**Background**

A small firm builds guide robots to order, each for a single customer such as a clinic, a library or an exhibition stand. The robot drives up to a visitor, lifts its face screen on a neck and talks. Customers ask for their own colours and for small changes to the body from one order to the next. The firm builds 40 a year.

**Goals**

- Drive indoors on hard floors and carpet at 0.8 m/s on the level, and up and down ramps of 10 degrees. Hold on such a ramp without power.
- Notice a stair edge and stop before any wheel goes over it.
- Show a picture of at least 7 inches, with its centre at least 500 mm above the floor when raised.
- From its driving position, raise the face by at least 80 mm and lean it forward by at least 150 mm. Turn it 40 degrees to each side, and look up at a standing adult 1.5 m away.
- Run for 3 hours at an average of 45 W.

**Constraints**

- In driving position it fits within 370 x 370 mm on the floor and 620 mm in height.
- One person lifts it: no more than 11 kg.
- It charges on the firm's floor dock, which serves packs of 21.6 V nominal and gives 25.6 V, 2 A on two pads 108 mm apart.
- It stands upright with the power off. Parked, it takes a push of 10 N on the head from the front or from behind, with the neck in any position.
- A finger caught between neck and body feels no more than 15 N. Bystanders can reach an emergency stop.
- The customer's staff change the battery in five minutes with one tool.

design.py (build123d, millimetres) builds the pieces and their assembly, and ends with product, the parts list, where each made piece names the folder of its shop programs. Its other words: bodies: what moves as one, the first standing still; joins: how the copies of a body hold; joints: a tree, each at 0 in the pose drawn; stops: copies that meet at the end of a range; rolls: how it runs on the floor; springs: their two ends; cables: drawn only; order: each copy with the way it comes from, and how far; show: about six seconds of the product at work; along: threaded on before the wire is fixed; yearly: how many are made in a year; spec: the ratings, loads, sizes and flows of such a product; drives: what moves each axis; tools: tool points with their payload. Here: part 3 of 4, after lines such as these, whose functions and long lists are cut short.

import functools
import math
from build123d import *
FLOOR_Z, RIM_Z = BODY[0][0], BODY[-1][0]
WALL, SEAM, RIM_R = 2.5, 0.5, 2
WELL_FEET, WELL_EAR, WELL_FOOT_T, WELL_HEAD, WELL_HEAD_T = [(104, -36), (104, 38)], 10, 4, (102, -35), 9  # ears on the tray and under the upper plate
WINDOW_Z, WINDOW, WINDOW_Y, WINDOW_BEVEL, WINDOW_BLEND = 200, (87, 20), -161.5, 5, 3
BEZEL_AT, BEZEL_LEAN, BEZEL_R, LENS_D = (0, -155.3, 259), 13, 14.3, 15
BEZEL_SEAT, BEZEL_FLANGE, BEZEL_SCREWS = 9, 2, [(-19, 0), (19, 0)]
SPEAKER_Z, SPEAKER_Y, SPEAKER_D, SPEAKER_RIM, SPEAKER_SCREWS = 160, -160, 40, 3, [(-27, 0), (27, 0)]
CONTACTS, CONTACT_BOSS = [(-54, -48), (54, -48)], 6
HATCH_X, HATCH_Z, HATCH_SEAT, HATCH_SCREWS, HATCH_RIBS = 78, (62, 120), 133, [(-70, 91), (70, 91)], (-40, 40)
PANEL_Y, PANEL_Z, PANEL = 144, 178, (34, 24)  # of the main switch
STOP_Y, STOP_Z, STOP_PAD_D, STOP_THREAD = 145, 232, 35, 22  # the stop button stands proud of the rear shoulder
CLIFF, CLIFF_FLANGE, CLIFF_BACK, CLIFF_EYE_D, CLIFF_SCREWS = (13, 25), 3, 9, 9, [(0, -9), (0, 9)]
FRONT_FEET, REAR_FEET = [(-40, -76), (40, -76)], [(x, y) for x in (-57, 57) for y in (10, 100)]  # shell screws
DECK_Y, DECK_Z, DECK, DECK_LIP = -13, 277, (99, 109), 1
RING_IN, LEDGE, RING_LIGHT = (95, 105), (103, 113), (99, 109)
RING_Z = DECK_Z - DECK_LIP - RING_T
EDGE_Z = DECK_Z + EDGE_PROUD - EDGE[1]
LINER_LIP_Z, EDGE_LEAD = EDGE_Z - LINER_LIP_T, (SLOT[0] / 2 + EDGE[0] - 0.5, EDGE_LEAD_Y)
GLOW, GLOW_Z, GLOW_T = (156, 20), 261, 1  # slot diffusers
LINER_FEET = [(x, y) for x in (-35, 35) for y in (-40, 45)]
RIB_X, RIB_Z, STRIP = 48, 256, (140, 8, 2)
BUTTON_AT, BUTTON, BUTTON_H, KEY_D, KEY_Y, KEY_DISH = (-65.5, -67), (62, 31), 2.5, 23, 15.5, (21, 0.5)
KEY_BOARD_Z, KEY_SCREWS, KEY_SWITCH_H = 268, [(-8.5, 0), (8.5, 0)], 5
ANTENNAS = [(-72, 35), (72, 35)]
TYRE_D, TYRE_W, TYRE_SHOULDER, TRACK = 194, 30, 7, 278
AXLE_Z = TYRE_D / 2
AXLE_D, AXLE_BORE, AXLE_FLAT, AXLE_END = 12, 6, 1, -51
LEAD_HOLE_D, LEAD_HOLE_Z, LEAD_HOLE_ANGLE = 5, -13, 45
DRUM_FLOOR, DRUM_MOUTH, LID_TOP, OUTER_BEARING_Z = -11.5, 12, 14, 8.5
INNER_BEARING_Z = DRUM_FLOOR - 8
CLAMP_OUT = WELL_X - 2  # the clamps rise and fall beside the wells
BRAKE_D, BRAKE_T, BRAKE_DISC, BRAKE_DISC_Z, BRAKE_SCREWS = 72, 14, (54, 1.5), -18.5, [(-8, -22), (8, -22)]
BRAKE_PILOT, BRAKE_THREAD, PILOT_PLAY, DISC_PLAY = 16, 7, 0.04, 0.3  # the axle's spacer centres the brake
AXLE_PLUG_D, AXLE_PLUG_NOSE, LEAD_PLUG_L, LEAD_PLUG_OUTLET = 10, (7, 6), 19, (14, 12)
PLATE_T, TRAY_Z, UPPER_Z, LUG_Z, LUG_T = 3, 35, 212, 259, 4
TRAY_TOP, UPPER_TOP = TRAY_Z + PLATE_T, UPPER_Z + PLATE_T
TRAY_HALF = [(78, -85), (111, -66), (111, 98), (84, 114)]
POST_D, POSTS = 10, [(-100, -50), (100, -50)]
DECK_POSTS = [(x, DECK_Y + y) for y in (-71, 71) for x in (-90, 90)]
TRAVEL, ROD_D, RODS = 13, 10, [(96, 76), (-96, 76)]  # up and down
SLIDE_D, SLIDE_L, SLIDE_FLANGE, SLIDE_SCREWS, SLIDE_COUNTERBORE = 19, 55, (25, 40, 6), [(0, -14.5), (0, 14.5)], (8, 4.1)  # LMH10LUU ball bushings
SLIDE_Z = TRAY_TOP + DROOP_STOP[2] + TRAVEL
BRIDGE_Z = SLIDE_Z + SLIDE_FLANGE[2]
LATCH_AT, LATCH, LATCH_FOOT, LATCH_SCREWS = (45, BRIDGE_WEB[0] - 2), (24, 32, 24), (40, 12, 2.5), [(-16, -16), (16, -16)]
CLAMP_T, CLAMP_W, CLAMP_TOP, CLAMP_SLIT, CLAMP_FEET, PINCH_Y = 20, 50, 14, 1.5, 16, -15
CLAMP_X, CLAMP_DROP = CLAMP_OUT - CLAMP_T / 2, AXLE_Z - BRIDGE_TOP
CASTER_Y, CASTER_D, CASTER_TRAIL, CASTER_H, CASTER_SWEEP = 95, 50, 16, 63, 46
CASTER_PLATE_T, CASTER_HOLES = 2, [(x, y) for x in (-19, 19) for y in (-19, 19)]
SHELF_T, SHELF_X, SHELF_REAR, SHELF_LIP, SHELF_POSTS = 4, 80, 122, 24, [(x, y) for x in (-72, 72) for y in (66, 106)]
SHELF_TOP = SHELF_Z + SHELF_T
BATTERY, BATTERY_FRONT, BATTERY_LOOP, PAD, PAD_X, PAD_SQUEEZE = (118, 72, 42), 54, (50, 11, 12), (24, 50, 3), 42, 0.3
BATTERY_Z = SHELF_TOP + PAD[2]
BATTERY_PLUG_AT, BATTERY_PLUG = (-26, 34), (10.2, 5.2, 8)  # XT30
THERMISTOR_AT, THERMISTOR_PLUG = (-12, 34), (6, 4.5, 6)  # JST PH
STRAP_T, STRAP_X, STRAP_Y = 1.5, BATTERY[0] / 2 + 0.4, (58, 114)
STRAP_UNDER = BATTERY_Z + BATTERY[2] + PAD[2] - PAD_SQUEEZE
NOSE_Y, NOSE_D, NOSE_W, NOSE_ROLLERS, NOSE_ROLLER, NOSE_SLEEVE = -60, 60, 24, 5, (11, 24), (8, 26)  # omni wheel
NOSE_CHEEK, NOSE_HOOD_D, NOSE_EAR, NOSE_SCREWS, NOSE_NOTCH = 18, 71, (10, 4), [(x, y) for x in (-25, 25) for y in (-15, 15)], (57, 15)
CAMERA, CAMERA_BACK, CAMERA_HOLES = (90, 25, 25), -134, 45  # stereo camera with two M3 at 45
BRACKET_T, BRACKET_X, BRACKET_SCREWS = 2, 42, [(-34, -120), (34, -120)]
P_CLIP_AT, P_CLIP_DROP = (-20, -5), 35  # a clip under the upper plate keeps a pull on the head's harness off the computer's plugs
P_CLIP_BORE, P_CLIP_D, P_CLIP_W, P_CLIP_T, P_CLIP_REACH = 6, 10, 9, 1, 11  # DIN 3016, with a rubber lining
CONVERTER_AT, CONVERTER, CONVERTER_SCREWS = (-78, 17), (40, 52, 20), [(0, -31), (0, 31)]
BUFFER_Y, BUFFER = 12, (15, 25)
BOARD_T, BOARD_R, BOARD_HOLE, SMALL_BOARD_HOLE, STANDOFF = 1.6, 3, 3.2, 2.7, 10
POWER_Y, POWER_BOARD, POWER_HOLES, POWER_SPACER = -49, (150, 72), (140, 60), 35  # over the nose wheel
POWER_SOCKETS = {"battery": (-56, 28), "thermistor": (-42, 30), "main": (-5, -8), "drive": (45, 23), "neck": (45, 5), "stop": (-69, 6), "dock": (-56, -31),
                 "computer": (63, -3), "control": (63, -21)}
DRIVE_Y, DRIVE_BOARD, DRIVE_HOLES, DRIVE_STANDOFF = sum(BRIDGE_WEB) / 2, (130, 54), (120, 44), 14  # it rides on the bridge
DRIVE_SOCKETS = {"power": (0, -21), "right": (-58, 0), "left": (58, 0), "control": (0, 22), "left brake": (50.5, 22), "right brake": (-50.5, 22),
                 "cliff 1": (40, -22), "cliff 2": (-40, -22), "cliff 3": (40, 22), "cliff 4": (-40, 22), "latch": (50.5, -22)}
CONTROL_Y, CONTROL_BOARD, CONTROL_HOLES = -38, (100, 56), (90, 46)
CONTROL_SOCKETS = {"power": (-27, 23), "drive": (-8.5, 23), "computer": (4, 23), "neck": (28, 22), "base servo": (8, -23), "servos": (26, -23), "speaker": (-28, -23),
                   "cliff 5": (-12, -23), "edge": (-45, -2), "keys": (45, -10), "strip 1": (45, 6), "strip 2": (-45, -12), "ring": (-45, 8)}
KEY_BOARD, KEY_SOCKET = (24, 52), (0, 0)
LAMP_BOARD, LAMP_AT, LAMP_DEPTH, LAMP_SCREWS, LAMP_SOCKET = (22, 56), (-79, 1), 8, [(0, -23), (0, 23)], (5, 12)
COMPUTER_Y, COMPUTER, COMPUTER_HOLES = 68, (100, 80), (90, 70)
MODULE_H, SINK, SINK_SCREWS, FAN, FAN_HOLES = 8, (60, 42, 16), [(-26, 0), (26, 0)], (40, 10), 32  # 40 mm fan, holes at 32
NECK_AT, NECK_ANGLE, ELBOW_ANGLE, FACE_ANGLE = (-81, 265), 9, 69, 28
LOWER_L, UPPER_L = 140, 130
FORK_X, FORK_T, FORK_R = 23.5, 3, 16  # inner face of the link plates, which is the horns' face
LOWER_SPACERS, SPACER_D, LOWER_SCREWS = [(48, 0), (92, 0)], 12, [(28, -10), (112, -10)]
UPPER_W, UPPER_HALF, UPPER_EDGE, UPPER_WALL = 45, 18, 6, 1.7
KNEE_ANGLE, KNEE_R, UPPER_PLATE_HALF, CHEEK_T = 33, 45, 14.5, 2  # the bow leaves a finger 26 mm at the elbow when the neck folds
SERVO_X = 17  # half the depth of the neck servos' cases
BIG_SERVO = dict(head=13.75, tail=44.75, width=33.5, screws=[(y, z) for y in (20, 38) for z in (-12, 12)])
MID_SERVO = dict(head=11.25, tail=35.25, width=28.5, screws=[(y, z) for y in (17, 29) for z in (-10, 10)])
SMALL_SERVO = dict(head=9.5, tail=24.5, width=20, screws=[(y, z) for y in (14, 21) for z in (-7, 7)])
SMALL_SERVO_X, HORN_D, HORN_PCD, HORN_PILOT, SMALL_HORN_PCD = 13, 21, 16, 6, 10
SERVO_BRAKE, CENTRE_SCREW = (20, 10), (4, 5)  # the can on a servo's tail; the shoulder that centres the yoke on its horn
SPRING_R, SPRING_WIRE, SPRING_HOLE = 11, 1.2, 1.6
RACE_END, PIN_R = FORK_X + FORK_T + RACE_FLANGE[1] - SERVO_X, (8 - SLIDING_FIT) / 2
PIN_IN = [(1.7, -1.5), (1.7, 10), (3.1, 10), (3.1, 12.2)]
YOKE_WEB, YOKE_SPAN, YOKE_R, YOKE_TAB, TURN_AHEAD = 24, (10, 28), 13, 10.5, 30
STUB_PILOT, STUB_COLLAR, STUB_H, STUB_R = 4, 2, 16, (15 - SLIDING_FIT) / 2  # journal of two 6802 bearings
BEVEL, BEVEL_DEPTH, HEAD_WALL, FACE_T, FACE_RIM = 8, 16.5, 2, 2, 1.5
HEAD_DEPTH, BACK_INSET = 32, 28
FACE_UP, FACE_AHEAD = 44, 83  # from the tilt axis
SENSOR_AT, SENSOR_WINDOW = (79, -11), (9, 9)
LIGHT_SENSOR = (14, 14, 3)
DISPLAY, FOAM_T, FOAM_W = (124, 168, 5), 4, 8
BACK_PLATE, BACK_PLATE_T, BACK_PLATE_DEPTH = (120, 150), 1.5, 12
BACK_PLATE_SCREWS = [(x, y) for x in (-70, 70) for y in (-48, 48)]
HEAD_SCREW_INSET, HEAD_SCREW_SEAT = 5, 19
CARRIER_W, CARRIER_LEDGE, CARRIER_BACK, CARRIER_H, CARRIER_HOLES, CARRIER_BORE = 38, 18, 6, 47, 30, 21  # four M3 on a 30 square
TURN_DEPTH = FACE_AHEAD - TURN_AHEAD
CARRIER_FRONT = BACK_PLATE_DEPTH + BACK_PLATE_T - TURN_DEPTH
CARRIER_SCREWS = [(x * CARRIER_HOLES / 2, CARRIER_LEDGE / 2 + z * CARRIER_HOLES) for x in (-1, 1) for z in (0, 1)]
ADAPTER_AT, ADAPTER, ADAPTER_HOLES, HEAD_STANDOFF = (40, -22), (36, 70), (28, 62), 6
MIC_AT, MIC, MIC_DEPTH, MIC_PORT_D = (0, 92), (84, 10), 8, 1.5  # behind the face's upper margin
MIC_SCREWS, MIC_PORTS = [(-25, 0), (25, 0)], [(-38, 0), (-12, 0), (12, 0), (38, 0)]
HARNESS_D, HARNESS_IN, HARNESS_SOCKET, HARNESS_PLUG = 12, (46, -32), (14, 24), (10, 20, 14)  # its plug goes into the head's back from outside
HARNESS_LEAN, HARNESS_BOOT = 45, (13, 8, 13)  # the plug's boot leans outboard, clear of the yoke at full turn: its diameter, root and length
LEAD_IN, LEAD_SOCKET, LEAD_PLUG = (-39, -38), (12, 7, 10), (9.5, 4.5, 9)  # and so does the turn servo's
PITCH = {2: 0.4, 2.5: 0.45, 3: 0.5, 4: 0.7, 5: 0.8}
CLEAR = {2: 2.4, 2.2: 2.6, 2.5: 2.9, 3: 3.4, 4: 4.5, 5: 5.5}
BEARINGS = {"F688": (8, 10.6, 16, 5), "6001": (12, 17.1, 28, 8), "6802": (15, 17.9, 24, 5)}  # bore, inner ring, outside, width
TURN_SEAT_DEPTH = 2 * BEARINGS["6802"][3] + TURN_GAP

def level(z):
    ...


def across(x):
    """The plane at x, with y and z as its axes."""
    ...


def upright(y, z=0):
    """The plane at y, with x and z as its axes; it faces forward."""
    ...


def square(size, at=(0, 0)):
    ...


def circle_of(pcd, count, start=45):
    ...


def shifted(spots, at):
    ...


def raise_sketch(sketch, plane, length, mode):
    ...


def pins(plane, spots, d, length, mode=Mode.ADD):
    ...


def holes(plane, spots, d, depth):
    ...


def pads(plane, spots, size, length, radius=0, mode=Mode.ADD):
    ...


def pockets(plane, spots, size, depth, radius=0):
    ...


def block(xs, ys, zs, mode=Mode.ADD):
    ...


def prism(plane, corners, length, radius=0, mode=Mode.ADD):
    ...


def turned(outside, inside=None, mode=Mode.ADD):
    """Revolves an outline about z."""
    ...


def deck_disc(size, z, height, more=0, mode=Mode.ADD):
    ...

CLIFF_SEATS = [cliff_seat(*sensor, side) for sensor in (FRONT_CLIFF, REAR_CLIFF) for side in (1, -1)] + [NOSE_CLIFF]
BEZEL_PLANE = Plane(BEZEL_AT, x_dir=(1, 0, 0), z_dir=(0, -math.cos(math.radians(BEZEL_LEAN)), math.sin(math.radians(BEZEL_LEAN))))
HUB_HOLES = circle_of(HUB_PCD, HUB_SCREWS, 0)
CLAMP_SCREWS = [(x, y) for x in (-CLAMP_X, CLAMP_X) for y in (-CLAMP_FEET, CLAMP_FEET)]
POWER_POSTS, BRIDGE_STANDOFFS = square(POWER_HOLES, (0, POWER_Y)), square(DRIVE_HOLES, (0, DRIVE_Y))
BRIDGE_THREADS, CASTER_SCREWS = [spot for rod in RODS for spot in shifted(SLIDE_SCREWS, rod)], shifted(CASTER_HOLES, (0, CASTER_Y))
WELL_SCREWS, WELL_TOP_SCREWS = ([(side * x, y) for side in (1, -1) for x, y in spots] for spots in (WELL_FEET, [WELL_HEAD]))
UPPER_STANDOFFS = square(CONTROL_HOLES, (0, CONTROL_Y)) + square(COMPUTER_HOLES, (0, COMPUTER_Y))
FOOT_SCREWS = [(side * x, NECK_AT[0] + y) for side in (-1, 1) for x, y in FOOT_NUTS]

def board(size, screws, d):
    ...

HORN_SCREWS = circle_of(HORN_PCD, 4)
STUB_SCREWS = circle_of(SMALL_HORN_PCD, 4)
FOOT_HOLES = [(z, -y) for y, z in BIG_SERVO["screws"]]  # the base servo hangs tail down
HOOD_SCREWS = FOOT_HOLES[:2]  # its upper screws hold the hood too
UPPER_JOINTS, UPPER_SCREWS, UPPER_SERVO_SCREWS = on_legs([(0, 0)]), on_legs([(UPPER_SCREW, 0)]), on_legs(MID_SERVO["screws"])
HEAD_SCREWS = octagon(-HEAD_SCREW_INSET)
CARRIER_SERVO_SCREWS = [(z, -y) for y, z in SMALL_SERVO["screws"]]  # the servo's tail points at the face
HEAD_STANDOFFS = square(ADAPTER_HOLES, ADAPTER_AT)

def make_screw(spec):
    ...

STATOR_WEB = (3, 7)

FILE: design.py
def make_turn_horn():
    with BuildPart() as horn:
        pins(across(SMALL_SERVO_X - 3.9), [(0, 0)], 6, 5)
        pins(across(SMALL_SERVO_X + 0.2), [(0, 0)], 17.5, 3.8)  # overhangs the upper bearing's inner race
        holes(across(SMALL_SERVO_X), STUB_SCREWS, 2, 4)
    return horn.part


def make_neck_spring():  # one leg lies in the servo, one in the link's plate; its close-wound coils are one ring
    length = FORK_X - SERVO_X
    with BuildPart() as spring:
        turned([(SPRING_R + SPRING_WIRE / 2, 0.2), (SPRING_R + SPRING_WIRE / 2, length - 0.2)], [(SPRING_R - SPRING_WIRE / 2, 0.2), (SPRING_R - SPRING_WIRE / 2, length - 0.2)])
        pins(level(1), [(SPRING_R, 0)], SPRING_WIRE - 0.1, -5)
        pins(level(length - 1), circle_of(2 * SPRING_R, 1, -NECK_ANGLE), SPRING_WIRE - 0.1, 1 + FORK_T)
    return spring.part


def make_buffer():
    with BuildPart() as buffer:
        turned([(BUFFER[0] / 2, 0), (BUFFER[0] / 2, BUFFER[1], 1)])
        holes(Plane.XY, [(0, 0)], 4, 7)
    return buffer.part


def make_caster_plate():
    with BuildPart() as plate:
        pads(level(CASTER_H), [(0, 0)], (50, 50), -CASTER_PLATE_T, 6)
        holes(level(CASTER_H), CASTER_HOLES, CLEAR[4], -CASTER_PLATE_T)
        turned([(6, 52), (6, 53.4), (4, 53.4), (4, 57), (17, 57), (17, CASTER_H - CASTER_PLATE_T)])
    return plate.part


def make_caster_fork():
    with BuildPart() as fork:
        turned([(17, 53.5), (17, 56.9)], [(4.05, 53.5), (4.05, 56.9)])
        for side in (-1, 1):
            prism(across(side * 10.5), [(-11, 55), (11, 55), (CASTER_TRAIL + 7, CASTER_D / 2), (CASTER_TRAIL + 4, CASTER_D / 2 - 7), (CASTER_TRAIL - 6, CASTER_D / 2 - 6)], side * 2)
        pins(across(-14), [(CASTER_TRAIL, CASTER_D / 2)], 6, 28)
    return fork.part


def make_caster_wheel():
    with BuildPart() as wheel:
        turned([(CASTER_D / 2, -10), (CASTER_D / 2, 10)], [(3.04, -10), (3.04, 10)])
        fillet(wheel.edges().filter_by(GeomType.CIRCLE).group_by(SortBy.RADIUS)[-1], 6)
    return wheel.part


def make_nose_wheel():  # two rows of rollers, which let it slide sideways; they and its ball bearings are one piece with the hub
    (thick, length), r = NOSE_ROLLER, NOSE_D / 2
    axis, end = r - thick / 2, math.sqrt(r ** 2 - length ** 2 / 4)
    with BuildPart() as roller:
        with BuildSketch():
            with BuildLine():
                Polyline((end, -length / 2), (axis, -length / 2), (axis, length / 2), (end, length / 2))
                ThreePointArc((end, length / 2), (r, 0), (end, -length / 2))
            make_face()
        revolve(axis=Axis((axis, 0, 0), (0, 1, 0)))
    with BuildPart() as wheel:
        for side, start in ((1, 0), (-1, 180)):
            with BuildSketch() as star:
                Circle(r - 2)
                with PolarLocations(axis, NOSE_ROLLERS, start):
                    Rectangle(thick + 1, length - 0.2, mode=Mode.SUBTRACT)
            raise_sketch(star, Plane.XY, side * NOSE_W / 2, Mode.ADD)
            with Locations((0, 0, side * NOSE_W / 4)):
                with PolarLocations(0, NOSE_ROLLERS, start):
                    add(roller.part)
        holes(level(-NOSE_W / 2), [(0, 0)], NOSE_SLEEVE[0] + 0.06, NOSE_W)
    return wheel.part


def make_axle_plug():  # z = 0 is the axle's end; it is thinner than the axle, so the wheel goes on and comes off with it
    nose, length = AXLE_PLUG_NOSE
    with BuildPart() as plug:
        turned([(nose / 2, -4 - length, 0.4), (nose / 2, -4), (AXLE_PLUG_D / 2, -4), (AXLE_PLUG_D / 2, 0), (AXLE_BORE / 2 - 0.03, 0), (AXLE_BORE / 2 - 0.03, 5, 0.3)])
    return plug.part


def make_wheel_lead_plug():  # z = 0 is the axle's end
    with BuildPart() as plug:
        turned([(AXLE_PLUG_D / 2 + 0.5, -LEAD_PLUG_L, 1), (AXLE_PLUG_D / 2 + 0.5, -4)])
        pins(upright(0, -LEAD_PLUG_OUTLET[0]), [(0, 0)], 7, -LEAD_PLUG_OUTLET[1])
        holes(level(-4), [(0, 0)], AXLE_PLUG_NOSE[0] - 0.02, -AXLE_PLUG_NOSE[1])
    return plug.part


BOOT = Plane((0, 0, HARNESS_BOOT[1])).rotated((0, -HARNESS_LEAN, 0))


def make_harness_plug():  # this and the next two: z = 0 is the outer face of the head's back, and z points out of it
    with BuildPart() as plug:
        pads(Plane.XY, [(0, 0)], HARNESS_SOCKET, HARNESS_PLUG[2], 3)
        pins(BOOT, [(0, 0)], HARNESS_BOOT[0], HARNESS_BOOT[2])
        pads(Plane.XY, [(0, 0)], (HARNESS_PLUG[0] + 0.02, HARNESS_PLUG[1] + 0.02), -7, 1)
    return plug.part


def make_servo_socket():
    with BuildPart() as socket:
        pads(Plane.XY, [(0, 0)], (LEAD_SOCKET[0] + 3, LEAD_SOCKET[1] + 3), 1, 1)
        pads(Plane.XY, [(0, 0)], (LEAD_SOCKET[0] + 0.22, LEAD_SOCKET[1] + 0.22), -LEAD_SOCKET[2])
        pockets(level(1), [(0, 0)], LEAD_PLUG[:2], -7)
    return socket.part


def make_servo_plug():
    with BuildPart() as plug:
        pads(level(1), [(0, 0)], LEAD_SOCKET[:2], LEAD_PLUG[2], 1.5)
        pads(level(1), [(0, 0)], (LEAD_PLUG[0] + 0.02, LEAD_PLUG[1] + 0.02), -7)
    return plug.part


def make_battery():
    width, reach, height = BATTERY_LOOP
    with BuildPart() as pack:
        pads(upright(BATTERY[1]), [(0, BATTERY[2] / 2)], (BATTERY[0], BATTERY[2]), BATTERY[1], 4)
        chamfer(pack.faces().sort_by(Axis.Y)[0].edges(), 2)  # leads it in between the pads
        for spot, size in ((BATTERY_PLUG_AT, BATTERY_PLUG), (THERMISTOR_AT, THERMISTOR_PLUG)):
            pads(upright(0), [spot], size[:2], size[2], 1)
        pads(level((BATTERY[2] - height) / 2), [(0, BATTERY[1])], (width, 2 * reach), height, 6)  # pull loop
        pockets(level(0), [(0, BATTERY[1] + (reach - 1) / 2)], (width - 2, reach - 1), BATTERY[2], 5)
    return pack.part


def make_converter():
    with BuildPart() as converter:
        pads(Plane.XY, [(0, 0)], (CONVERTER[0], CONVERTER[1] + 18), 2.5, 4)
        pads(Plane.XY, [(0, 0)], CONVERTER[:2], CONVERTER[2], 2)
        pockets(level(CONVERTER[2]), [(x, 0) for x in range(-15, 16, 6)], (3, CONVERTER[1]), -4)
        holes(Plane.XY, CONVERTER_SCREWS, CLEAR[3], 2.5)
    return converter.part


MODULE_AT, MODULE_TOP, PORT_Z = (0, 10), BOARD_T + MODULE_H, BOARD_T + 6
PORTS = {name: 8.5 * k - 34 for k, name in enumerate(("power", "control", "depth", "wire 1", "wire 2", "wire 3", "colour", "spare", "service"))}


def make_computer():
    with BuildPart() as computer:
        add(board(COMPUTER, square(COMPUTER_HOLES), BOARD_HOLE))
        pads(level(BOARD_T), [MODULE_AT], (70, 46), MODULE_H, 1)
        pads(level(BOARD_T), [(x, 7 - COMPUTER[1] / 2) for x in PORTS.values()], (7, 14), 12)
        holes(level(MODULE_TOP), shifted(SINK_SCREWS, MODULE_AT), 2.5, -6.5)
    return computer.part


def make_heat_sink():
    with BuildPart() as sink:
        pads(Plane.XY, [(0, 0)], SINK[:2], 3)
        pads(Plane.XY, [(x, 0) for x in (-20, -10.5, -7, -3.5, 0, 3.5, 7, 10.5, 20)], (1.2, SINK[1]), SINK[2])
        pads(Plane.XY, [(-FAN_HOLES / 2, 0), (FAN_HOLES / 2, 0)], (5, SINK[1]), SINK[2])
        holes(level(SINK[2]), square((FAN_HOLES, FAN_HOLES)), 3, -8)
        holes(Plane.XY, SINK_SCREWS, CLEAR[2.5], 3)
    return sink.part


def make_fan():
    with BuildPart() as fan:
        pads(Plane.XY, [(0, 0)], (FAN[0], FAN[0]), FAN[1], 3)
        holes(Plane.XY, [(0, 0)], FAN[0] - 3, FAN[1])
        pins(Plane.XY, [(0, 0)], 18, FAN[1])
        with BuildSketch(level(2)):
            with PolarLocations(13.6, 7):
                Rectangle(10.6, 2, rotation=12)
        extrude(amount=6)
        holes(Plane.XY, square((FAN_HOLES, FAN_HOLES)), CLEAR[3], FAN[1])
    return fan.part


def make_depth_camera():  # z looks forward
    with BuildPart() as camera:
        pads(Plane.XY, [(0, 0)], CAMERA[:2], CAMERA[2], CAMERA[1])
        holes(level(CAMERA[2]), [(x, 0) for x in (-32, -15, 18, 33)], 9, -0.6)
        holes(Plane.XY, [(-CAMERA_HOLES / 2, 0), (CAMERA_HOLES / 2, 0)], 3, 5)
    return camera.part


def make_colour_camera():
    back = -BEZEL_SEAT - BEZEL_FLANGE
    with BuildPart() as camera:
        pads(level(back), [(0, 0)], (45, 22), -BOARD_T, 3)
        pads(level(back - BOARD_T), [(0, 0)], (20, 14), -3)
        turned([(LENS_D / 2, back), (LENS_D / 2, 0.3, 0.6)])
        holes(level(0.3), [(0, 0)], LENS_D - 4, -0.6)
        holes(level(back), BEZEL_SCREWS, CLEAR[2.2], -BOARD_T)
    return camera.part


def make_speaker():  # z runs back from its seat
    with BuildPart() as speaker:
        turned([(SPEAKER_D / 2, 0), (SPEAKER_D / 2, SPEAKER_RIM), (17.5, SPEAKER_RIM), (10, 8), (10, 12, 0.5)])
        turned([(17, 0), (5, 4)], mode=Mode.SUBTRACT)
    return speaker.part


def make_cliff_sensor():  # it looks along -z
    with BuildPart() as sensor:
        pads(Plane.XY, [(0, 0)], CLIFF, CLIFF_FLANGE, 3)
        pads(Plane.XY, [(0, 0)], (CLIFF[0], 11), CLIFF_BACK, 1)
        pins(Plane.XY, [(0, 0)], CLIFF_EYE_D - 0.5, -3)
        holes(Plane.XY, CLIFF_SCREWS, CLEAR[2.2], CLIFF_FLANGE)
    return sensor.part


def make_main_switch():
    with BuildPart() as switch:
        block((-10.5, 10.5), (-7.5, 7.5), (0, 2))
        block((-9.5, 9.5), (-6.35, 6.35), (-11, 0))
        prism(upright(5), [(-8.3, 2), (8.3, 2), (8.3, 5.1), (-8.3, 3.1)], 10)
        pads(level(-11), [(-3.5, 0), (3.5, 0)], (0.8, 4.8), -6.1)
    return switch.part


def make_stop_button():
    r = STOP_THREAD / 2
    with BuildPart() as button:
        turned([(r - 1, -36), (r - 1, -14), (r, -14), (r, 0), (14.5, 0), (14.5, 4), (9, 4), (9, 12), (20, 12), (20, 22)])
        fillet(button.faces().sort_by(Axis.Z)[-1].edges(), 6)
    return button.part


def make_ring_light():
    with BuildPart() as strip:
        deck_disc(RING_LIGHT, 0, -1.5, 2.8)
        deck_disc(RING_LIGHT, 0, -1.5, -2.8, Mode.SUBTRACT)
    return strip.part


def make_slab(size):
    with BuildPart() as slab:
        pads(Plane.XY, [(0, 0)], size[:2], size[2])
    return slab.part


def make_display_adapter():  # z points to the head's back
    with BuildPart() as adapter:
        add(board(ADAPTER, square(ADAPTER_HOLES), BOARD_HOLE))
        socket = [(ADAPTER_AT[0] - HARNESS_IN[0], HARNESS_IN[1] - ADAPTER_AT[1])]
        pads(level(HEAD_DEPTH + HEAD_BOARDS), socket, HARNESS_SOCKET, BOARD_T - HEAD_DEPTH - HEAD_BOARDS, 2)
        pockets(level(HEAD_DEPTH + HEAD_BOARDS), socket, HARNESS_PLUG[:2], -7, 1)
        pads(level(BOARD_T), [(0, 14)], (12, 12), 1.5)
    return adapter.part


def make_microphones():  # z points to the face; a rubber boot seals each microphone to its port
    with BuildPart() as array:
        add(board(MIC, MIC_SCREWS, SMALL_BOARD_HOLE))
        pins(level(BOARD_T), MIC_PORTS, 5, MIC_DEPTH - FACE_T - HEAD_WALL)
        holes(level(BOARD_T + 1), MIC_PORTS, MIC_PORT_D + 0.5, MIC_DEPTH)
    return array.part


# ================================================================ where the pieces stand
LEFT, RIGHT, UP, DOWN, FRONT, REAR = (1, 0, 0), (-1, 0, 0), (0, 0, 1), (0, 0, -1), (0, -1, 0), (0, 1, 0)
HERE, FLIP = Pos(0, 0, 0), Rot(0, 180, 0)
WHEELS = [Plane((side * TRACK / 2, 0, AXLE_Z), x_dir=(0, side, 0), z_dir=(side, 0, 0)).location for side in (1, -1)]
PARKING_LATCH = Pos(*LATCH_AT, TRAY_TOP)
CASTER, NOSE_WHEEL = Pos(0, CASTER_Y, 0), Pos(0, NOSE_Y, NOSE_D / 2) * Rot(0, 90, 0)
STOP_BUTTON = Pos(0, STOP_Y, STOP_Z) * Rot(-90, 0, 0)
BASE = Pos(0, *NECK_AT)
LOWER = BASE * Rot(NECK_ANGLE, 0, 0)
ELBOW = LOWER * Pos(0, LOWER_L, 0)
UPPER = ELBOW * Rot(180 - ELBOW_ANGLE, 0, 0)
YOKE = Pos((UPPER * Pos(0, UPPER_L, 0)).position) * Rot(90 - FACE_ANGLE, 0, 0)
HEAD = YOKE * Pos(0, FACE_UP, FACE_AHEAD)
STUB = YOKE * Pos(0, YOKE_WEB + FORK_T, TURN_AHEAD) * Rot(-90, 0, 0)
CARRIER = STUB * Pos(0, 0, STUB_COLLAR)
SERVOS = [BASE * Rot(-90, 0, 0), UPPER * Rot(-KNEE_ANGLE, 0, 0), UPPER * Pos(0, UPPER_L, 0) * Rot(180 + KNEE_ANGLE, 0, 0)]
TURN_SERVO = CARRIER * Plane((0, 0, CARRIER_LEDGE + SMALL_SERVO_X), x_dir=DOWN, z_dir=RIGHT).location
PIVOTS = [frame * Plane((-SERVO_X, 0, 0), x_dir=REAR, z_dir=RIGHT).location for frame in (BASE, ELBOW, YOKE)]
HALF_TURNS = [HERE, Rot(0, 0, 180)]
BEZEL = BEZEL_PLANE.location
SPEAKER = Pos(0, SPEAKER_Y, SPEAKER_Z) * Rot(-90, 0, 0)
POWER = Pos(0, POWER_Y, TRAY_TOP + POWER_SPACER)
DRIVE = Pos(0, DRIVE_Y, BRIDGE_Z + DRIVE_STANDOFF)
CONTROL = Pos(0, CONTROL_Y, UPPER_TOP - STANDOFF) * FLIP
BRAIN = Pos(0, COMPUTER_Y, UPPER_TOP - STANDOFF) * FLIP
COOLER = BRAIN * Pos(*MODULE_AT, MODULE_TOP)
STEP_DOWN = Pos(*CONVERTER_AT, UPPER_Z) * FLIP
P_CLIP = Pos(*P_CLIP_AT, UPPER_Z - P_CLIP_DROP)
KEYS, PAD_ON_DECK = Pos(*BUTTON_AT, KEY_BOARD_Z), Pos(*BUTTON_AT, DECK_Z)
LAMP, MICROPHONES = HEAD * Pos(*LAMP_AT, -LAMP_DEPTH - BOARD_T), HEAD * Pos(*MIC_AT, -MIC_DEPTH - BOARD_T)
HARNESS_INLET, LEAD_INLET = (HEAD * Pos(*spot, -HEAD_DEPTH) * FLIP for spot in (HARNESS_IN, LEAD_IN))
CLIFFS = [seat.location for seat in CLIFF_SEATS]
PLATE_BACK, HEAD_BOARDS = -BACK_PLATE_DEPTH - BACK_PLATE_T, -BACK_PLATE_DEPTH - HEAD_STANDOFF


def on(plane, spots, *frames, flip=False):
    """Places on a plane, with z along its normal or against it, in each of the frames."""
    return [frame * plane.location * Pos(*spot) * (FLIP if flip else HERE) for frame in frames or [HERE] for spot in spots]


def both_sides(x, spots, *frames):
    return [place for frame in frames for side in (1, -1) for place in on(across(side * x), spots, frame, flip=side < 0)]


SCREWS = {  # those that go into metal are set with medium threadlocker
    "Hub screw": ("ISO7380 M3x10", on(level(LID_TOP + 2), HUB_HOLES, *WHEELS)),
    "Clamp screw": ("ISO4762 M5x14", on(level(BRIDGE_Z), CLAMP_SCREWS, flip=True)),
    "Pinch screw": ("ISO4762 M5x25", on(level(AXLE_Z + CLAMP_TOP), [(CLAMP_X, PINCH_Y), (-CLAMP_X, PINCH_Y)])),
    "Axle set screw": ("ISO4026 M5x8", on(level(AXLE_Z + AXLE_D / 2 - AXLE_FLAT + 8), [(CLAMP_X, 0), (-CLAMP_X, 0)])),
    "Brake screw": ("ISO4762 M3x25", [place * FLIP for place in both_sides(CLAMP_OUT - CLAMP_T, shifted(BRAKE_SCREWS, (0, AXLE_Z)), HERE)]),
    "Bushing screw": ("ISO4762 M4x8", on(level(SLIDE_Z + SLIDE_COUNTERBORE[1]), BRIDGE_THREADS, flip=True)),
    "Latch screw": ("ISO7380 M3x6", on(level(LATCH_FOOT[2]), LATCH_SCREWS, PARKING_LATCH)),
    "Well screw": ("ISO7380 M3x8", on(level(TRAY_TOP + WELL_FOOT_T), WELL_SCREWS)),
    "Well top screw": ("TAPPING 2.2x9.5", on(level(UPPER_TOP), WELL_TOP_SCREWS)),
    "Tray screw": ("ISO4762 M4x10", on(level(TRAY_Z), RODS + POSTS + SHELF_POSTS, flip=True)),
    "Plate screw": ("ISO4762 M4x10", on(level(UPPER_TOP), RODS + POSTS)),
    "Strap screw": ("ISO4762 M4x12", on(level(SHELF_TOP + STRAP_T), SHELF_POSTS)),
    "Caster screw": ("ISO7380 M4x6", on(level(CASTER_H - CASTER_PLATE_T), CASTER_HOLES, CASTER, flip=True)),
    "Nose housing screw": ("ISO7380 M3x8", on(level(TRAY_Z - NOSE_EAR[1]), shifted(NOSE_SCREWS, (0, NOSE_Y)), flip=True)),
    "Nose axle screw": ("ISO4762 M5x45", on(level(NOSE_CHEEK), [(0, 0)], NOSE_WHEEL)),
    "Cliff screw": ("TAPPING 2.2x9.5", on(level(CLIFF_FLANGE), CLIFF_SCREWS, *CLIFFS)),
    "Board spacer screw": ("ISO7380 M3x8", on(level(TRAY_Z), POWER_POSTS, flip=True)),
    "Tray board screw": ("ISO7380 M3x6", on(level(BOARD_T), square(POWER_HOLES), POWER) + on(level(BOARD_T), square(DRIVE_HOLES), DRIVE)),
    "Upper board screw": ("ISO7380 M3x6", on(level(UPPER_TOP - STANDOFF - BOARD_T), UPPER_STANDOFFS, flip=True)),
    "Converter screw": ("ISO7380 M3x6", on(level(2.5), CONVERTER_SCREWS, STEP_DOWN)),
    "Sink screw": ("ISO4762 M2.5x8", on(level(3), SINK_SCREWS, COOLER)),
    "Fan screw": ("ISO7380 M3x16", on(level(SINK[2] + FAN[1]), square((FAN_HOLES, FAN_HOLES)), COOLER)),
    "Bracket screw": ("ISO7380 M3x5", on(level(UPPER_Z - BRACKET_T), BRACKET_SCREWS, flip=True)),
    "Camera screw": ("ISO7380 M3x5", on(upright(CAMERA_BACK + BRACKET_T, WINDOW_Z), [(-CAMERA_HOLES / 2, 0), (CAMERA_HOLES / 2, 0)], flip=True)),
    "Buffer screw": ("ISO7380 M4x8", on(level(UPPER_Z), [(0, BUFFER_Y)], flip=True)),
    "Clip screw": ("ISO7380 M4x8", on(level(UPPER_TOP), [P_CLIP_AT]) + on(level(-P_CLIP_T), [(0, 0)], P_CLIP, flip=True)),
    "Foot screw": ("ISO7380 M4x8", on(level(UPPER_Z), FOOT_SCREWS, flip=True)),
    "Deck post screw": ("ISO4762 M3x10", on(level(UPPER_Z), DECK_POSTS, flip=True)),
    "Lug screw": ("ISO4762 M3x10", on(level(LUG_Z + LUG_T), DECK_POSTS)),
    "Floor screw": ("ISO4762 M3x8", on(level(FLOOR_Z + 5), FRONT_FEET + REAR_FEET, flip=True)),
    "Hatch screw": ("ISO4762 M3x6", on(upright(HATCH_SEAT + 2), HATCH_SCREWS, flip=True)),
    "Contact screw": ("ISO7380 M3x5", on(level(FLOOR_Z + CONTACT_BOSS + 0.5), CONTACTS)),
    "Speaker screw": ("TAPPING 2.2x6.5", on(level(SPEAKER_RIM + 2), SPEAKER_SCREWS, SPEAKER)),
    "Bezel screw": ("TAPPING 2.2x9.5", on(level(-BEZEL_SEAT - BEZEL_FLANGE - BOARD_T), BEZEL_SCREWS, BEZEL, flip=True)),
    "Key screw": ("TAPPING 2.2x6.5", on(level(0), KEY_SCREWS, KEYS, flip=True)),
    "Liner screw": ("ISO4762 M2.5x6", on(level(UPPER_TOP + 3), LINER_FEET)),
    "Base servo screw": ("ISO7380 M2.5x6", both_sides(SERVO_X + CHEEK_T, FOOT_HOLES[2:], BASE)),
    "Hood screw": ("ISO7380 M2.5x8", both_sides(SERVO_X + CHEEK_T + 1.5, HOOD_SCREWS, BASE)),
    "Link servo screw": ("ISO7380 M2.5x6", both_sides(SERVO_X + CHEEK_T, UPPER_SERVO_SCREWS, UPPER)),
    "Upper cover screw": ("ISO4762 M2x4", both_sides(SERVO_X + CHEEK_T + 1.5, UPPER_SCREWS, UPPER)),
    "Horn screw": ("ISO7380 M2.5x8", on(across(FORK_X + FORK_T), HORN_SCREWS, LOWER, ELBOW, YOKE)),
    "Pivot screw": ("ISO7380 M3x16", on(level(PIN_IN[1][1]), [(0, 0)], *PIVOTS)),
    "Spacer screw": ("ISO7380 M3x10", both_sides(FORK_X + FORK_T, LOWER_SPACERS, LOWER)),
    "Lower cover screw": ("ISO7380 M2.5x6", both_sides(FORK_X + FORK_T + 3, LOWER_SCREWS, LOWER)),
    "Stub screw": ("ISO4762 M2x22", on(level(-FORK_T), STUB_SCREWS, STUB, flip=True)),
    "Turn servo screw": ("ISO4762 M2x30", on(level(CARRIER_LEDGE + 2 * SMALL_SERVO_X), CARRIER_SERVO_SCREWS, CARRIER)),
    "Carrier screw": ("ISO7380 M3x6", on(upright(CARRIER_FRONT - BACK_PLATE_T), CARRIER_SCREWS, CARRIER)),
    "Head plate screw": ("ISO7380 M3x6", on(level(PLATE_BACK), BACK_PLATE_SCREWS, HEAD, flip=True)),
    "Head board screw": ("ISO7380 M3x6", on(level(HEAD_BOARDS - BOARD_T), HEAD_STANDOFFS, HEAD, flip=True)),
    "Lamp screw": ("TAPPING 2.2x6.5", on(level(0), LAMP_SCREWS, LAMP, flip=True)),
    "Microphone screw": ("TAPPING 2.2x6.5", on(level(0), MIC_SCREWS, MICROPHONES, flip=True)),
    "Head screw": ("TAPPING 2.2x9.5", on(level(-HEAD_SCREW_SEAT), HEAD_SCREWS, HEAD, flip=True)),
}
HUB_BEARINGS = [wheel * Pos(0, 0, z) for wheel in WHEELS for z in (INNER_BEARING_Z, OUTER_BEARING_Z)]
NECK_BEARINGS = [pivot * Pos(0, 0, RACE_END - BEARINGS["F688"][3]) for pivot in PIVOTS]
TURN_BEARINGS = [CARRIER * Pos(0, 0, z) for z in (0, TURN_SEAT_DEPTH - BEARINGS["6802"][3])]
AXLE_ENDS = both_sides(TRACK / 2 + AXLE_END, [(0, AXLE_Z)], HERE)
PADS = [Pos(side * PAD_X, BATTERY_FRONT + BATTERY[1] / 2 - 4, z) for z in (SHELF_TOP, STRAP_UNDER - PAD[2]) for side in (-1, 1)]


def at(places, piece):
    return [place * piece for place in places]


def screws(name):
    spec, places = SCREWS[name]
    return at(places, make_screw(spec))

# ================================================================ cables
def point(frame, *place):
    return [round(v, 3) for v in (frame * Pos(*place)).position]


def way(frame, *direction):
    return [round(v, 6) for v in (frame * Pos(*direction)).position - frame.position]


def held(body, frame, place, direction):
    """One point of a cable, with its heading, given in a frame of its body."""
    return [body, point(frame, *place), way(frame, *Vector(direction).normalized())]


def laid(d, corners, body="frame", frame=HERE):
    """Straight runs between corners, with bends of more than three diameters' radius."""
    corners = [Vector(*corner) for corner in corners]
    ways = [(b - a).normalized() for a, b in zip(corners, corners[1:])]
    points = [(corners[0], ways[0])]
    for corner, before, after in zip(corners[1:], ways, ways[1:]):
        setback = 3.4 * d * math.tan(math.radians(before.get_angle(after)) / 2)
        points += [(corner - before * setback, before), (corner + after * setback, after)]
    return [held(body, frame, *p) for p in points + [(corners[-1], ways[-1])]]


def cable(d, colour, through):
    return {"d": d, "finish": f"{colour} plastic", "through": through}


def lead(d, colour, *corners, body="frame", frame=HERE):
    return cable(d, colour, laid(d, corners, body, frame))


def pair(*corners, d=2.4, apart=(2.5, 0.6, 0), **carried):
    """A red and a black wire side by side, of 1.5 mm2 unless they are thinner."""
    return [lead(d, colour, *(Vector(*corner) + Vector(apart) * side for corner in corners), **carried) for colour, side in (("red", 1), ("black", -1))]


def plug(frame, socket, rise):
    """Two corners: a board's socket, and the point so far over it."""
    return [point(frame, *socket, BOARD_T), point(frame, *socket, BOARD_T + rise)]


def on_power(name, rise):
    return plug(POWER, POWER_SOCKETS[name], rise)


def on_drive(name, rise):
    return plug(DRIVE, DRIVE_SOCKETS[name], rise)


def on_control(name, drop=25):
    return plug(CONTROL, CONTROL_SOCKETS[name], drop)


def on_port(name, drop=25, reach=20):
    """Three corners: a port of the computer, the point ahead of it."""
    return [point(BRAIN, PORTS[name], -COMPUTER[1] / 2 - ahead, PORT_Z + below) for ahead, below in ((0, 0), (reach, 0), (reach, drop))]


def between(start, end, *corners):
    return [*start, *corners, *end[::-1]]


def to_unit(*leads):
    """Leads whose last bend and end ride on the drive unit: the free run before them takes its travel."""
    return [{**one, "through": one["through"][:-3] + [["drive unit", *rest] for _, *rest in one["through"][-3:]]} for one in leads]


def motor_leads(wheel, end, name):
    """From the stator through the hollow axle to its plug, and from there in an arch to the drive board."""
    outlet = [point(end, 0, LEAD_PLUG_OUTLET[1] + rise, -LEAD_PLUG_OUTLET[0]) for rise in (0, 13)]
    return [lead(3.5, "black", (0, LEAD_HOLE_Z - STATOR_WEB[0], STATOR_WEB[0]), (0, 0, LEAD_HOLE_Z), (0, 0, AXLE_END + 5), body="drive unit", frame=wheel),
            lead(3.5, "black", *between(outlet, on_drive(name, outlet[1][2] - DRIVE.position.Z - BOARD_T)), body="drive unit")]


def brake_lead(side, name):
    """Two cores for the coil, two for the switch that tells its release."""
    return lead(3, "black", *between([(side * x, CLAMP_W / 2 + 6, AXLE_Z + 7) for x in (CLAMP_OUT, 80)], on_drive(name, 30)), body="drive unit")


def cliff_end(k):
    return [point(CLIFFS[k - 1], 0, 0, CLIFF_BACK + more) for more in (0, 10)]


def cliff_lead(k, *way_round):
    return lead(2, "grey", *between(cliff_end(k), on_drive(f"cliff {k}", 62), *way_round))


def contact_lead(colour, contact, rise):
    """Forward under the tray and up round its edge, so that the nose comes off with it."""
    x, y = contact
    return lead(1.8, colour, *between([(x, y - 5, TERMINAL_Z), (x, TRAY_HALF[0][1] - 2, TERMINAL_Z)], on_power("dock", rise), (x, -118, 80), (x, -118, 120)))


def through_window(start, window, socket):
    """From under the deck down through a window of the upper plate, and up into the control board."""
    end = on_control(socket)
    return [start, (*start[:2], start[2] - 12), (*window, UPPER_TOP + 12), (*window, end[1][2]), *end[::-1]]


def loose_wire(port, seat, x, onto):
    """From the computer through the clip, up through the slot, close over the hood, and into the spiral wrap. As the neck rises, it slides down into its bight ahead of the clip."""
    start, ahead, _ = on_port(port)
    clip_x, clip_y, z = point(P_CLIP, P_CLIP_REACH + seat[0], 0, seat[1] - P_CLIP_D / 2)
    below = laid(WIRE_D, [start, ahead, (clip_x, ahead[1], z), (clip_x, clip_y - P_CLIP_W, z), (x, WIRE_Y, z), (x, WIRE_Y, WIRE_FREE_Z)])
    return below + [held("lower link", LOWER, (x + aside, *place), heading) for aside, place, heading in WIRE_WAY] + [
        held("lower link", LOWER, Vector(WRAP[0][0]) + Vector(onto), WRAP[0][1])]


WIRE_D, WIRE_Y, WIRE_FREE_Z, BUS_D, BUS_Y = 3, -107.6, 258, 3.6, -19.5  # the servo bus has three cores of 0.5 mm2
WIRE_SEATS = circle_of(WIRE_D / math.cos(math.radians(30)), 3, 10)  # the three wires touch each other in the clip, and press into its lining
WIRE_WAY = [(0, (-4, 26.6), (0, 1, 0.05)), (-1, (11, 26.7), (-0.15, 1, 0))]  # on the lower link; upright, this stretch stands inside the slot's front wall
WRAP = [((-4.5, 26, 31.5), (-0.12, 1, 0.12)), ((-4.5, 43, 33), (0.15, 1, 0.06)), ((-1.2, 64, 34), (0.12, 1, 0)), ((27, 96.5, 31.5), (0.96, 0.26, -0.14)),
        ((58.5, 115.5, 24), (0.65, 0.6, -0.46))]
LOOP = [((82, 75, 330), (-0.15, 0.43, 0.89)), ((70, 77.5, 359), (-0.5, -0.32, 0.8))]  # 315 hang free from guide to plug
SLACK_TURN = [((1, 48, 14), (0.15, 1, 0)), ((6, 70, 14), (0, 1, 0)), ((-6, 82, 12.5), (-1, 0, -0.1)), ((-18, 70, 10.5), (0, -1, -0.1)), ((-6, 58, 9), (1, 0, 0)),
              ((6, 70, 9), (0, 1, 0)), ((1, 92, 11), (-0.15, 1, -0.1))]  # of the servo bus in the lower link, for base and elbow
SLACK_BIGHT = [((-3, -16, 37), (-0.15, -1, 0.1)), ((-21, -40, 38), (-1, 0, 0)), ((-39, -22, 41), (0, 1, 0.15))]  # behind the head, for tilt and turn
ADAPTER_TOP = HEAD_BOARDS - BOARD_T
STEP_DOWN_IN = point(STEP_DOWN, 0, -CONVERTER[1] / 2, CONVERTER[2] / 2)
STEP_DOWN_OUT = point(STEP_DOWN, -CONVERTER[0] / 2, -10, CONVERTER[2] / 2)
TERMINAL_Z, LEAD_Z = FLOOR_Z + CONTACT_BOSS + 1.4, BATTERY_Z + BATTERY_PLUG_AT[1]
NOSE, TAIL = UPPER_HALF + 1, MID_SERVO["tail"] + SERVO_BRAKE[1]
CABLES = [  # the plugs on boards are left off
    # the loops let the battery slide right out of its hatch, to be unplugged there
    *pair(*between(on_power("battery", 105), [(BATTERY_PLUG_AT[0], y, LEAD_Z) for y in (BATTERY_FRONT - BATTERY_PLUG[2], 20)], (BATTERY_PLUG_AT[0], 20, 180))),
    lead(2, "grey", *between(on_power("thermistor", 98), [(THERMISTOR_AT[0], y, LEAD_Z) for y in (BATTERY_FRONT - THERMISTOR_PLUG[2], 28)], (THERMISTOR_AT[0], 28, 172))),
    *pair(*between(on_power("main", 85), [(0, PANEL_Y - 16, PANEL_Z), (0, 116, PANEL_Z)], (0, 100, 160)), apart=(2.8, 0, 0)),
    *to_unit(*pair(*between(on_power("drive", 48), on_drive("power", 48)))),
    *pair(*between(on_power("neck", 70), [STEP_DOWN_IN, (STEP_DOWN_IN[0], -30, STEP_DOWN_IN[2]), (STEP_DOWN_IN[0], -30, 150)])),
    *pair(*between(on_control("neck", 38), [STEP_DOWN_OUT, (-40, *STEP_DOWN_OUT[1:]), (-40, STEP_DOWN_OUT[1], 165)]), apart=(0, 1.3, 0)),
    lead(3, "red", *between(on_power("stop", 88), [point(STOP_BUTTON, 0, 0, -36), (0, 96, STOP_Z)], (-66, 96, 163), (-66, 96, STOP_Z))),
    # the leads of contacts, speaker and middle cliff sensor are long enough to draw the nose forward and unplug them
    contact_lead("red", CONTACTS[1], 56), contact_lead("black", CONTACTS[0], 50),
    lead(3, "red", *between(on_power("computer", 60), on_port("power", 35))),
    lead(4, "grey", *between(on_power("control", 55), on_control("power", 40))),
    *to_unit(lead(2.5, "grey", *between(on_control("drive", 55), on_drive("control", 66)))),
    *to_unit(lead(2, "black", *between([point(PARKING_LATCH, x, -26, 14) for x in (LATCH[0] / 2, 35)], on_drive("latch", 38), point(PARKING_LATCH, 35, -26, 75)))),
    lead(3, "black", *between(on_control("computer", 32), on_port("control", 26))),
    *motor_leads(WHEELS[0], AXLE_ENDS[0], "left"), *motor_leads(WHEELS[1], AXLE_ENDS[1], "right"), brake_lead(1, "left brake"), brake_lead(-1, "right brake"),
    *(lead(1.5, "grey", (-4, -17, 2.2), (-18, -9, 2.2), (-18, 11, 2.2), (-7, 18.5, 2.2), body="drive unit", frame=wheel) for wheel in WHEELS),
    *to_unit(cliff_lead(1), cliff_lead(2), cliff_lead(3, (70, 92, 144)), cliff_lead(4, (-70, 92, 144))),
    lead(3, "black", *between([(CAMERA[0] / 2, -146, WINDOW_Z), (62, -146, WINDOW_Z), (62, -110, 165)], on_port("depth", 34))),
    lead(2.5, "black", *between([point(BEZEL, 0, 0, -15.6), point(BEZEL, 0, 0, -27), (-58, -130, 240), (-58, -130, 165)], on_port("colour", 34))),
    lead(2.5, "red", *between([(0, SPEAKER_Y + 12, SPEAKER_Z), (0, -125, SPEAKER_Z)], on_control("speaker", 90), (22, -112, 112))),
    lead(2, "grey", *between(cliff_end(5), on_control("cliff 5", 90), (-15, -100, 112))),
    lead(1.6, "red", (FAN[0] / 2, MODULE_AT[1], 31), (42, MODULE_AT[1], 31), (42, MODULE_AT[1], BOARD_T), frame=BRAIN),
    *(lead(1.2, "black", (x, y + 15, DECK_Z - WALL - 1), (x, y + 15, 255), (x, 92, 235), (x, 92, 185), *plug(BRAIN, (-0.6 * x, 24), 18)[::-1]) for x, y in ANTENNAS),
    *(wire for k in (0.45, 1.35) for wire in pair(*through_window(point(KEYS, *KEY_SOCKET, 0), (-70, -52), "keys"), d=0.9, apart=(k, k, 0))),
    lead(1.8, "white", *through_window((1 - RIB_X, -32, GLOW_Z - STRIP[1] / 2), (-68, -32), "strip 1")),
    lead(1.8, "white", *through_window((RIB_X - 1, -48, GLOW_Z - STRIP[1] / 2), (68, -48), "strip 2")),
    lead(1.8, "white", *through_window((RING_LIGHT[0], DECK_Y, RING_Z - 1.5), (78, -32), "ring")),
    lead(1.5, "black", *through_window((*EDGE_LEAD, EDGE_Z), (64, -58), "edge")),
    # The servo bus: one branch to the base servo, and one over it from joint to joint. The covers are split along it, and close round it with its plugs on.
    lead(BUS_D, "black", *on_control("base servo", 26), (6, NECK_AT[0] + BUS_Y, 177), *(point(BASE, 6, *p) for p in ((BUS_Y, -25), (-BIG_SERVO["width"] / 2, -14)))),
    cable(BUS_D, "black", [*laid(BUS_D, [*on_control("servos", 26), (0, NECK_AT[0] + BUS_Y, 177), *(point(BASE, 0, *p) for p in ((BUS_Y, 15.8), (9.5, 15.8), (14.5, 19.7)))]),
                           *(held("lower link", LOWER, *p) for p in SLACK_TURN),
                           held("lower link", LOWER, (0, 104, 0), (0, 0.45, -0.9)),
                           held("upper link", SERVOS[1], (0, -NOSE - 10, 7), (0, 0.4, -0.9)),
                           held("upper link", SERVOS[1], (0, -NOSE, 0), (0, 1, -0.1)), held("upper link", SERVOS[1], (0, -MID_SERVO["head"], 0), (0, 1, 0))]),
    cable(BUS_D, "black", [held("upper link", SERVOS[1], (0, TAIL, 0), (0, 1, 0)), held("upper link", SERVOS[2], (0, TAIL, 0), (0, -1, 0))]),
    cable(BUS_D, "black", [held("upper link", SERVOS[2], (0, -MID_SERVO["head"], 0), (0, -1, 0)), held("upper link", SERVOS[2], (0, -NOSE, 0), (0, -1, 0)),
                           *(held("yoke", YOKE, *p) for p in SLACK_BIGHT), held("head", LEAD_INLET, (0, -LEAD_SOCKET[1] / 2, 6), (0, 1, 0))]),
    lead(1.4, "black", (*LEAD_IN, LEAD_SOCKET[2] - HEAD_DEPTH), (*LEAD_IN, -16.5), (LEAD_IN[0], 14, -23), (-9, 14, -23), (-3, 14, SMALL_SERVO["tail"] - TURN_DEPTH),
         body="head", frame=HEAD),  # flat, three cores of 0.5 mm2
    # The head's harness: supply, display data and USB. Its spiral wrap is one smooth cable, and its loop, which hangs free, rides on the upper link
    cable(WIRE_D, "white", loose_wire("wire 1", WIRE_SEATS[0], 2, (3, 0, -1))), cable(WIRE_D, "black", loose_wire("wire 2", WIRE_SEATS[2], -1.2, (0, 0, -0.5))),
    cable(WIRE_D, "white", loose_wire("wire 3", WIRE_SEATS[1], -4.4, (-3, 0, -1))),
    cable(HARNESS_D, "white", [*(held("lower link", LOWER, *p) for p in WRAP), *(held("upper link", HERE, *p) for p in LOOP),
                               held("head", HARNESS_INLET * BOOT.location, (0, 0, HARNESS_BOOT[2]), DOWN)]),
    lead(2, "grey", (34, 6, ADAPTER_TOP), (34, 6, -27.5), (34, 62, -27.5), (34, MIC_AT[1], -MIC_DEPTH - BOARD_T), body="head", frame=HEAD),
    lead(1.2, "grey", (52, -6, ADAPTER_TOP), (52, -6, -26), (68, -8, -24), (*SENSOR_AT, -16), (*SENSOR_AT, -FACE_T - HEAD_WALL - LIGHT_SENSOR[2]), body="head", frame=HEAD),
    *pair((30, -50, ADAPTER_TOP), (30, -50, -26), (-66, -50, -23), (-74, -10, -21), *plug(Pos(*LAMP_AT, -LAMP_DEPTH) * FLIP, (-LAMP_SOCKET[0], LAMP_SOCKET[1]), 10)[::-1],
          d=1, apart=(0.4, 0.6, 0), body="head", frame=HEAD),
    lead(0.3, "orange", (ADAPTER_AT[0] - ADAPTER[0] / 2, -44, HEAD_BOARDS), (5, -44, HEAD_BOARDS), (0, -44, -FACE_T - HEAD_WALL - DISPLAY[2]), body="head", frame=HEAD),
]

# ================================================================ the product
def some(name, *numbers):
    return [f"{name}-{k}" for k in numbers]


def span(name, first, last):
    return some(name, *range(first, last + 1))


def every(*names):
    return [copy for name in names for copy in span(name, 1, len(SCREWS[name][1]))]


def side_of(name, k):
    """The first or the second half of a screw's copies: the left or the right ones."""
    count = len(SCREWS[name][1]) // 2
    return span(name, (k - 1) * count + 1, k * count)


def first(*names):
    return [f"{name}-1" for name in names]


def back(direction):
    return [-v for v in direction]


def made(name, material, finish):
    return {name: {"folder": name.lower().replace(" ", "_"), "material": material, "finish": finish}}


def bought(name, what, finish, material, grams, threads=()):
    return {name: {"bought": what, "finish": finish, "material": material, "grams": grams, **({"threads": list(threads)} if threads else {})}}


def thread(d, start, end, pitch=None, male=False):
    return {"male": male, "d": d, "pitch": pitch or PITCH[d], "from": list(start), "to": list(end)}


def end_threads(spacer):
    d, length, depth = spacer["thread"], spacer["length"], spacer["depth"]
    return [thread(d, (0, 0, 0), (0, 0, depth)), thread(d, (0, 0, length), (0, 0, length - depth))]


def servo(name, what, size, grams, centre=()):
    case = [thread(2.5, (side * SERVO_X, y, z), (side * (SERVO_X - 5.5), y, z)) for side in (-1, 1) for y, z in size["screws"]]
    horn = [thread(2.5, (FORK_X, y, z), (SERVO_X + 0.2, y, z)) for y, z in HORN_SCREWS]
    return {**bought(f"{name} servo", what, "black plastic", "aluminium 6061-T6", grams, case + [thread(3, (2 - SERVO_X, 0, 0), (7 - SERVO_X, 0, 0))]),
            **bought(f"{name} horn", what, "aluminium", "aluminium 6061-T6", 7, horn + list(centre))}


WHITE, BLACK, SHEET, BAR = "white paint", "black paint", "aluminium 5052-H32", "aluminium 6061-T6"
HUB_MOTOR = "frameless outer-rotor brushless motor 24 V 2.5 A peak 50 W, 1.5 N m rated, 4 N m peak, stator 90 x 14, with Hall sensors"
WHEEL_ENCODER = "magnetic ring encoder 5 V, 4096 counts a turn"
CASTER_UNIT = "swivel caster 50 mm, polyurethane wheel, ball race, plate 50 x 50"
WHEEL_BRAKE = "spring-applied brake 12 V 5 W, 1.2 N m, 72 x 14, with release switch, disc for 32 across flats"
LATCH_UNIT = "solenoid latch 12 V 2 W, continuous duty, sprung bevelled bolt 9 x 9, stroke 8, with a switch that closes when the bolt is fully extended"
NECK_BEARING = "flanged ball bearing F688-2Z, 8 x 16 x 5"
SERVO_UNIT = "bus servo 12 V {} A, steel gears {}:1, stall {} N m, spring-applied brake on its motor that slips at {} N m on the horn, 12-bit absolute encoder, {}"
TURN_UNIT = "bus servo 12 V 0.8 A, metal gears 250:1, stall 1 N m, 12-bit absolute encoder, 34 x 20 x 26"
STOP_UNIT = "emergency stop button 22 mm, red mushroom head 40, twist to release, two normally closed contacts 24 V 3 A, with its ring nut"
PIECES = {
    **made("Lower front shell", "PA12", WHITE), **made("Upper front shell", "PA12", WHITE), **made("Rear shell", "PA12", WHITE),
    **made("Battery hatch", "PA12", WHITE), **made("Left wheel well", "PA12", "black plastic"), **made("Right wheel well", "PA12", "black plastic"),
    **made("Depth window", "acrylic", "black smoked plastic"), **made("Camera bezel", "PA12", BLACK), **made("Speaker box", "PA12", "black plastic"),
    **made("Charging contact", "brass C360", "nickel"), **made("Harness bush", "PA12", "black plastic"),
    **made("Deck", "PA12", "#c6bcb2 paint"), **made("Light ring", "acrylic", "#ff4d6a translucent plastic"), **made("Slot liner", "PA12", "#7d73a8 paint"),
    **made("Slot diffuser", "acrylic", "#b070f5 translucent plastic"), **made("Button pad", "PA12", WHITE), **made("Deck key", "PA12", WHITE),
    **made("Tyre", "rubber NR", "black rubber"), **made("Wheel rim", "PA12", "black plastic"), **made("Wheel cover", "PA12", WHITE),
    **made("Axle", "steel C45", "blackened steel"), **made("Axle spacer", BAR, "aluminium"), **made("Hub drum", BAR, "aluminium"),
    **made("Hub lid", BAR, "aluminium"), **made("Axle clamp", BAR, "aluminium"),
    **made("Base tray", SHEET, "aluminium"), **made("Upper plate", SHEET, "aluminium"), **made("Frame post", BAR, "aluminium"),
    **made("Deck post", BAR, "aluminium"), **made("Battery shelf", "mild steel S235", "zinc steel"), **made("Battery strap", SHEET, "aluminium"),
    **made("Battery pad", "foam", "dark grey foam"), **made("Camera bracket", SHEET, "aluminium"), **made("Nose wheel housing", "PA12", "black plastic"),
    **made("Wheel bridge", BAR, "aluminium"), **made("Guide spring", "spring steel", "steel"), **made("Guide sleeve", "PA12", "black plastic"),
    **made("Power board", "FR4", "green plastic"), **made("Drive board", "FR4", "green plastic"), **made("Control board", "FR4", "green plastic"),
    **made("Key board", "FR4", "green plastic"), **made("Lamp board", "FR4", "green plastic"),
    **made("Neck foot", SHEET, "aluminium"), **made("Base hood", "PA12", WHITE), **made("Pivot pin", "stainless steel 303", "stainless steel"),
    **made("Horn plate", BAR, "aluminium"), **made("Bearing plate", BAR, "aluminium"),
    **made("Link spacer", BAR, "aluminium"), **made("Left link cover", "PA12", WHITE), **made("Right link cover", "PA12", WHITE),
    **made("Joint cap", "acrylic", "#14102c plastic"), **made("Harness guide", "PA12", WHITE), **made("Upper link plate", BAR, "aluminium"),
    **made("Upper link cover", "PA12", WHITE), **made("Head yoke", SHEET, "aluminium"), **made("Turn stub", BAR, "aluminium"),
    **made("Turn spacer", BAR, "aluminium"), **made("Stub spacer", BAR, "aluminium"),
    **made("Head carrier", BAR, "aluminium"), **made("Head frame", "PA12", BLACK), **made("Head back", "PA12", BLACK),
    **made("Face plate", "acrylic", "#0c0c0e translucent plastic"), **made("Display foam", "foam", "dark grey foam"), **made("Head plate", SHEET, "aluminium"),
    **bought("Hub stator", HUB_MOTOR, "copper", "electrical steel M270-35A", 430), **bought("Hub magnet ring", HUB_MOTOR, "steel", "mild steel S235", 165),
    **bought("Encoder ring", WHEEL_ENCODER, "black plastic", "rubber", 6), **bought("Encoder head", WHEEL_ENCODER, "black plastic", "PBT-GF30", 3),
    **bought("Wheel brake", WHEEL_BRAKE, "blackened steel", "mild steel S235", 220, [thread(3, (x, y, 0), (x, y, BRAKE_THREAD)) for x, y in BRAKE_SCREWS]),
    **bought("Brake disc", WHEEL_BRAKE, "dark grey plastic", "bakelite", 5),
    **servo("Base", SERVO_UNIT.format(4.4, 350, 10.6, 4, "68.5 x 33.5 x 34"), BIG_SERVO, 177),
    **servo("Elbow", SERVO_UNIT.format(3, 270, 5.5, 2.2, "56.5 x 28.5 x 34"), MID_SERVO, 94),
    **servo("Tilt", SERVO_UNIT.format(1.8, 250, 3, 1, "56.5 x 28.5 x 34"), MID_SERVO, 77, [thread(3, (FORK_X + FORK_T - CENTRE_SCREW[1], 0, 0), (FORK_X - 8, 0, 0))]),
    **bought("Turn servo", TURN_UNIT, "black plastic", "PA6-GF30", 21),
    **bought("Turn horn", TURN_UNIT, "aluminium", BAR, 2, [thread(2, (SMALL_SERVO_X + 4, y, z), (SMALL_SERVO_X + 0.2, y, z)) for y, z in STUB_SCREWS]),
    **bought("Neck spring", "torsion spring, wire 1.2, 22 mean, 3.7 coils, axial legs, 20 deg preload", "steel", "spring steel", 3),
    **bought("Neck bearing inner", NECK_BEARING, "steel", "bearing steel 100Cr6", 1.5), **bought("Neck bearing outer", NECK_BEARING, "steel", "bearing steel 100Cr6", 3),
    **bought("Horn centre screw", "shoulder screw 4 x 5, M3", "steel", "stainless steel 303", 1.5, [thread(3, (0, 0, -CENTRE_SCREW[1]), (0, 0, -CENTRE_SCREW[1] - 4.5), male=True)]),
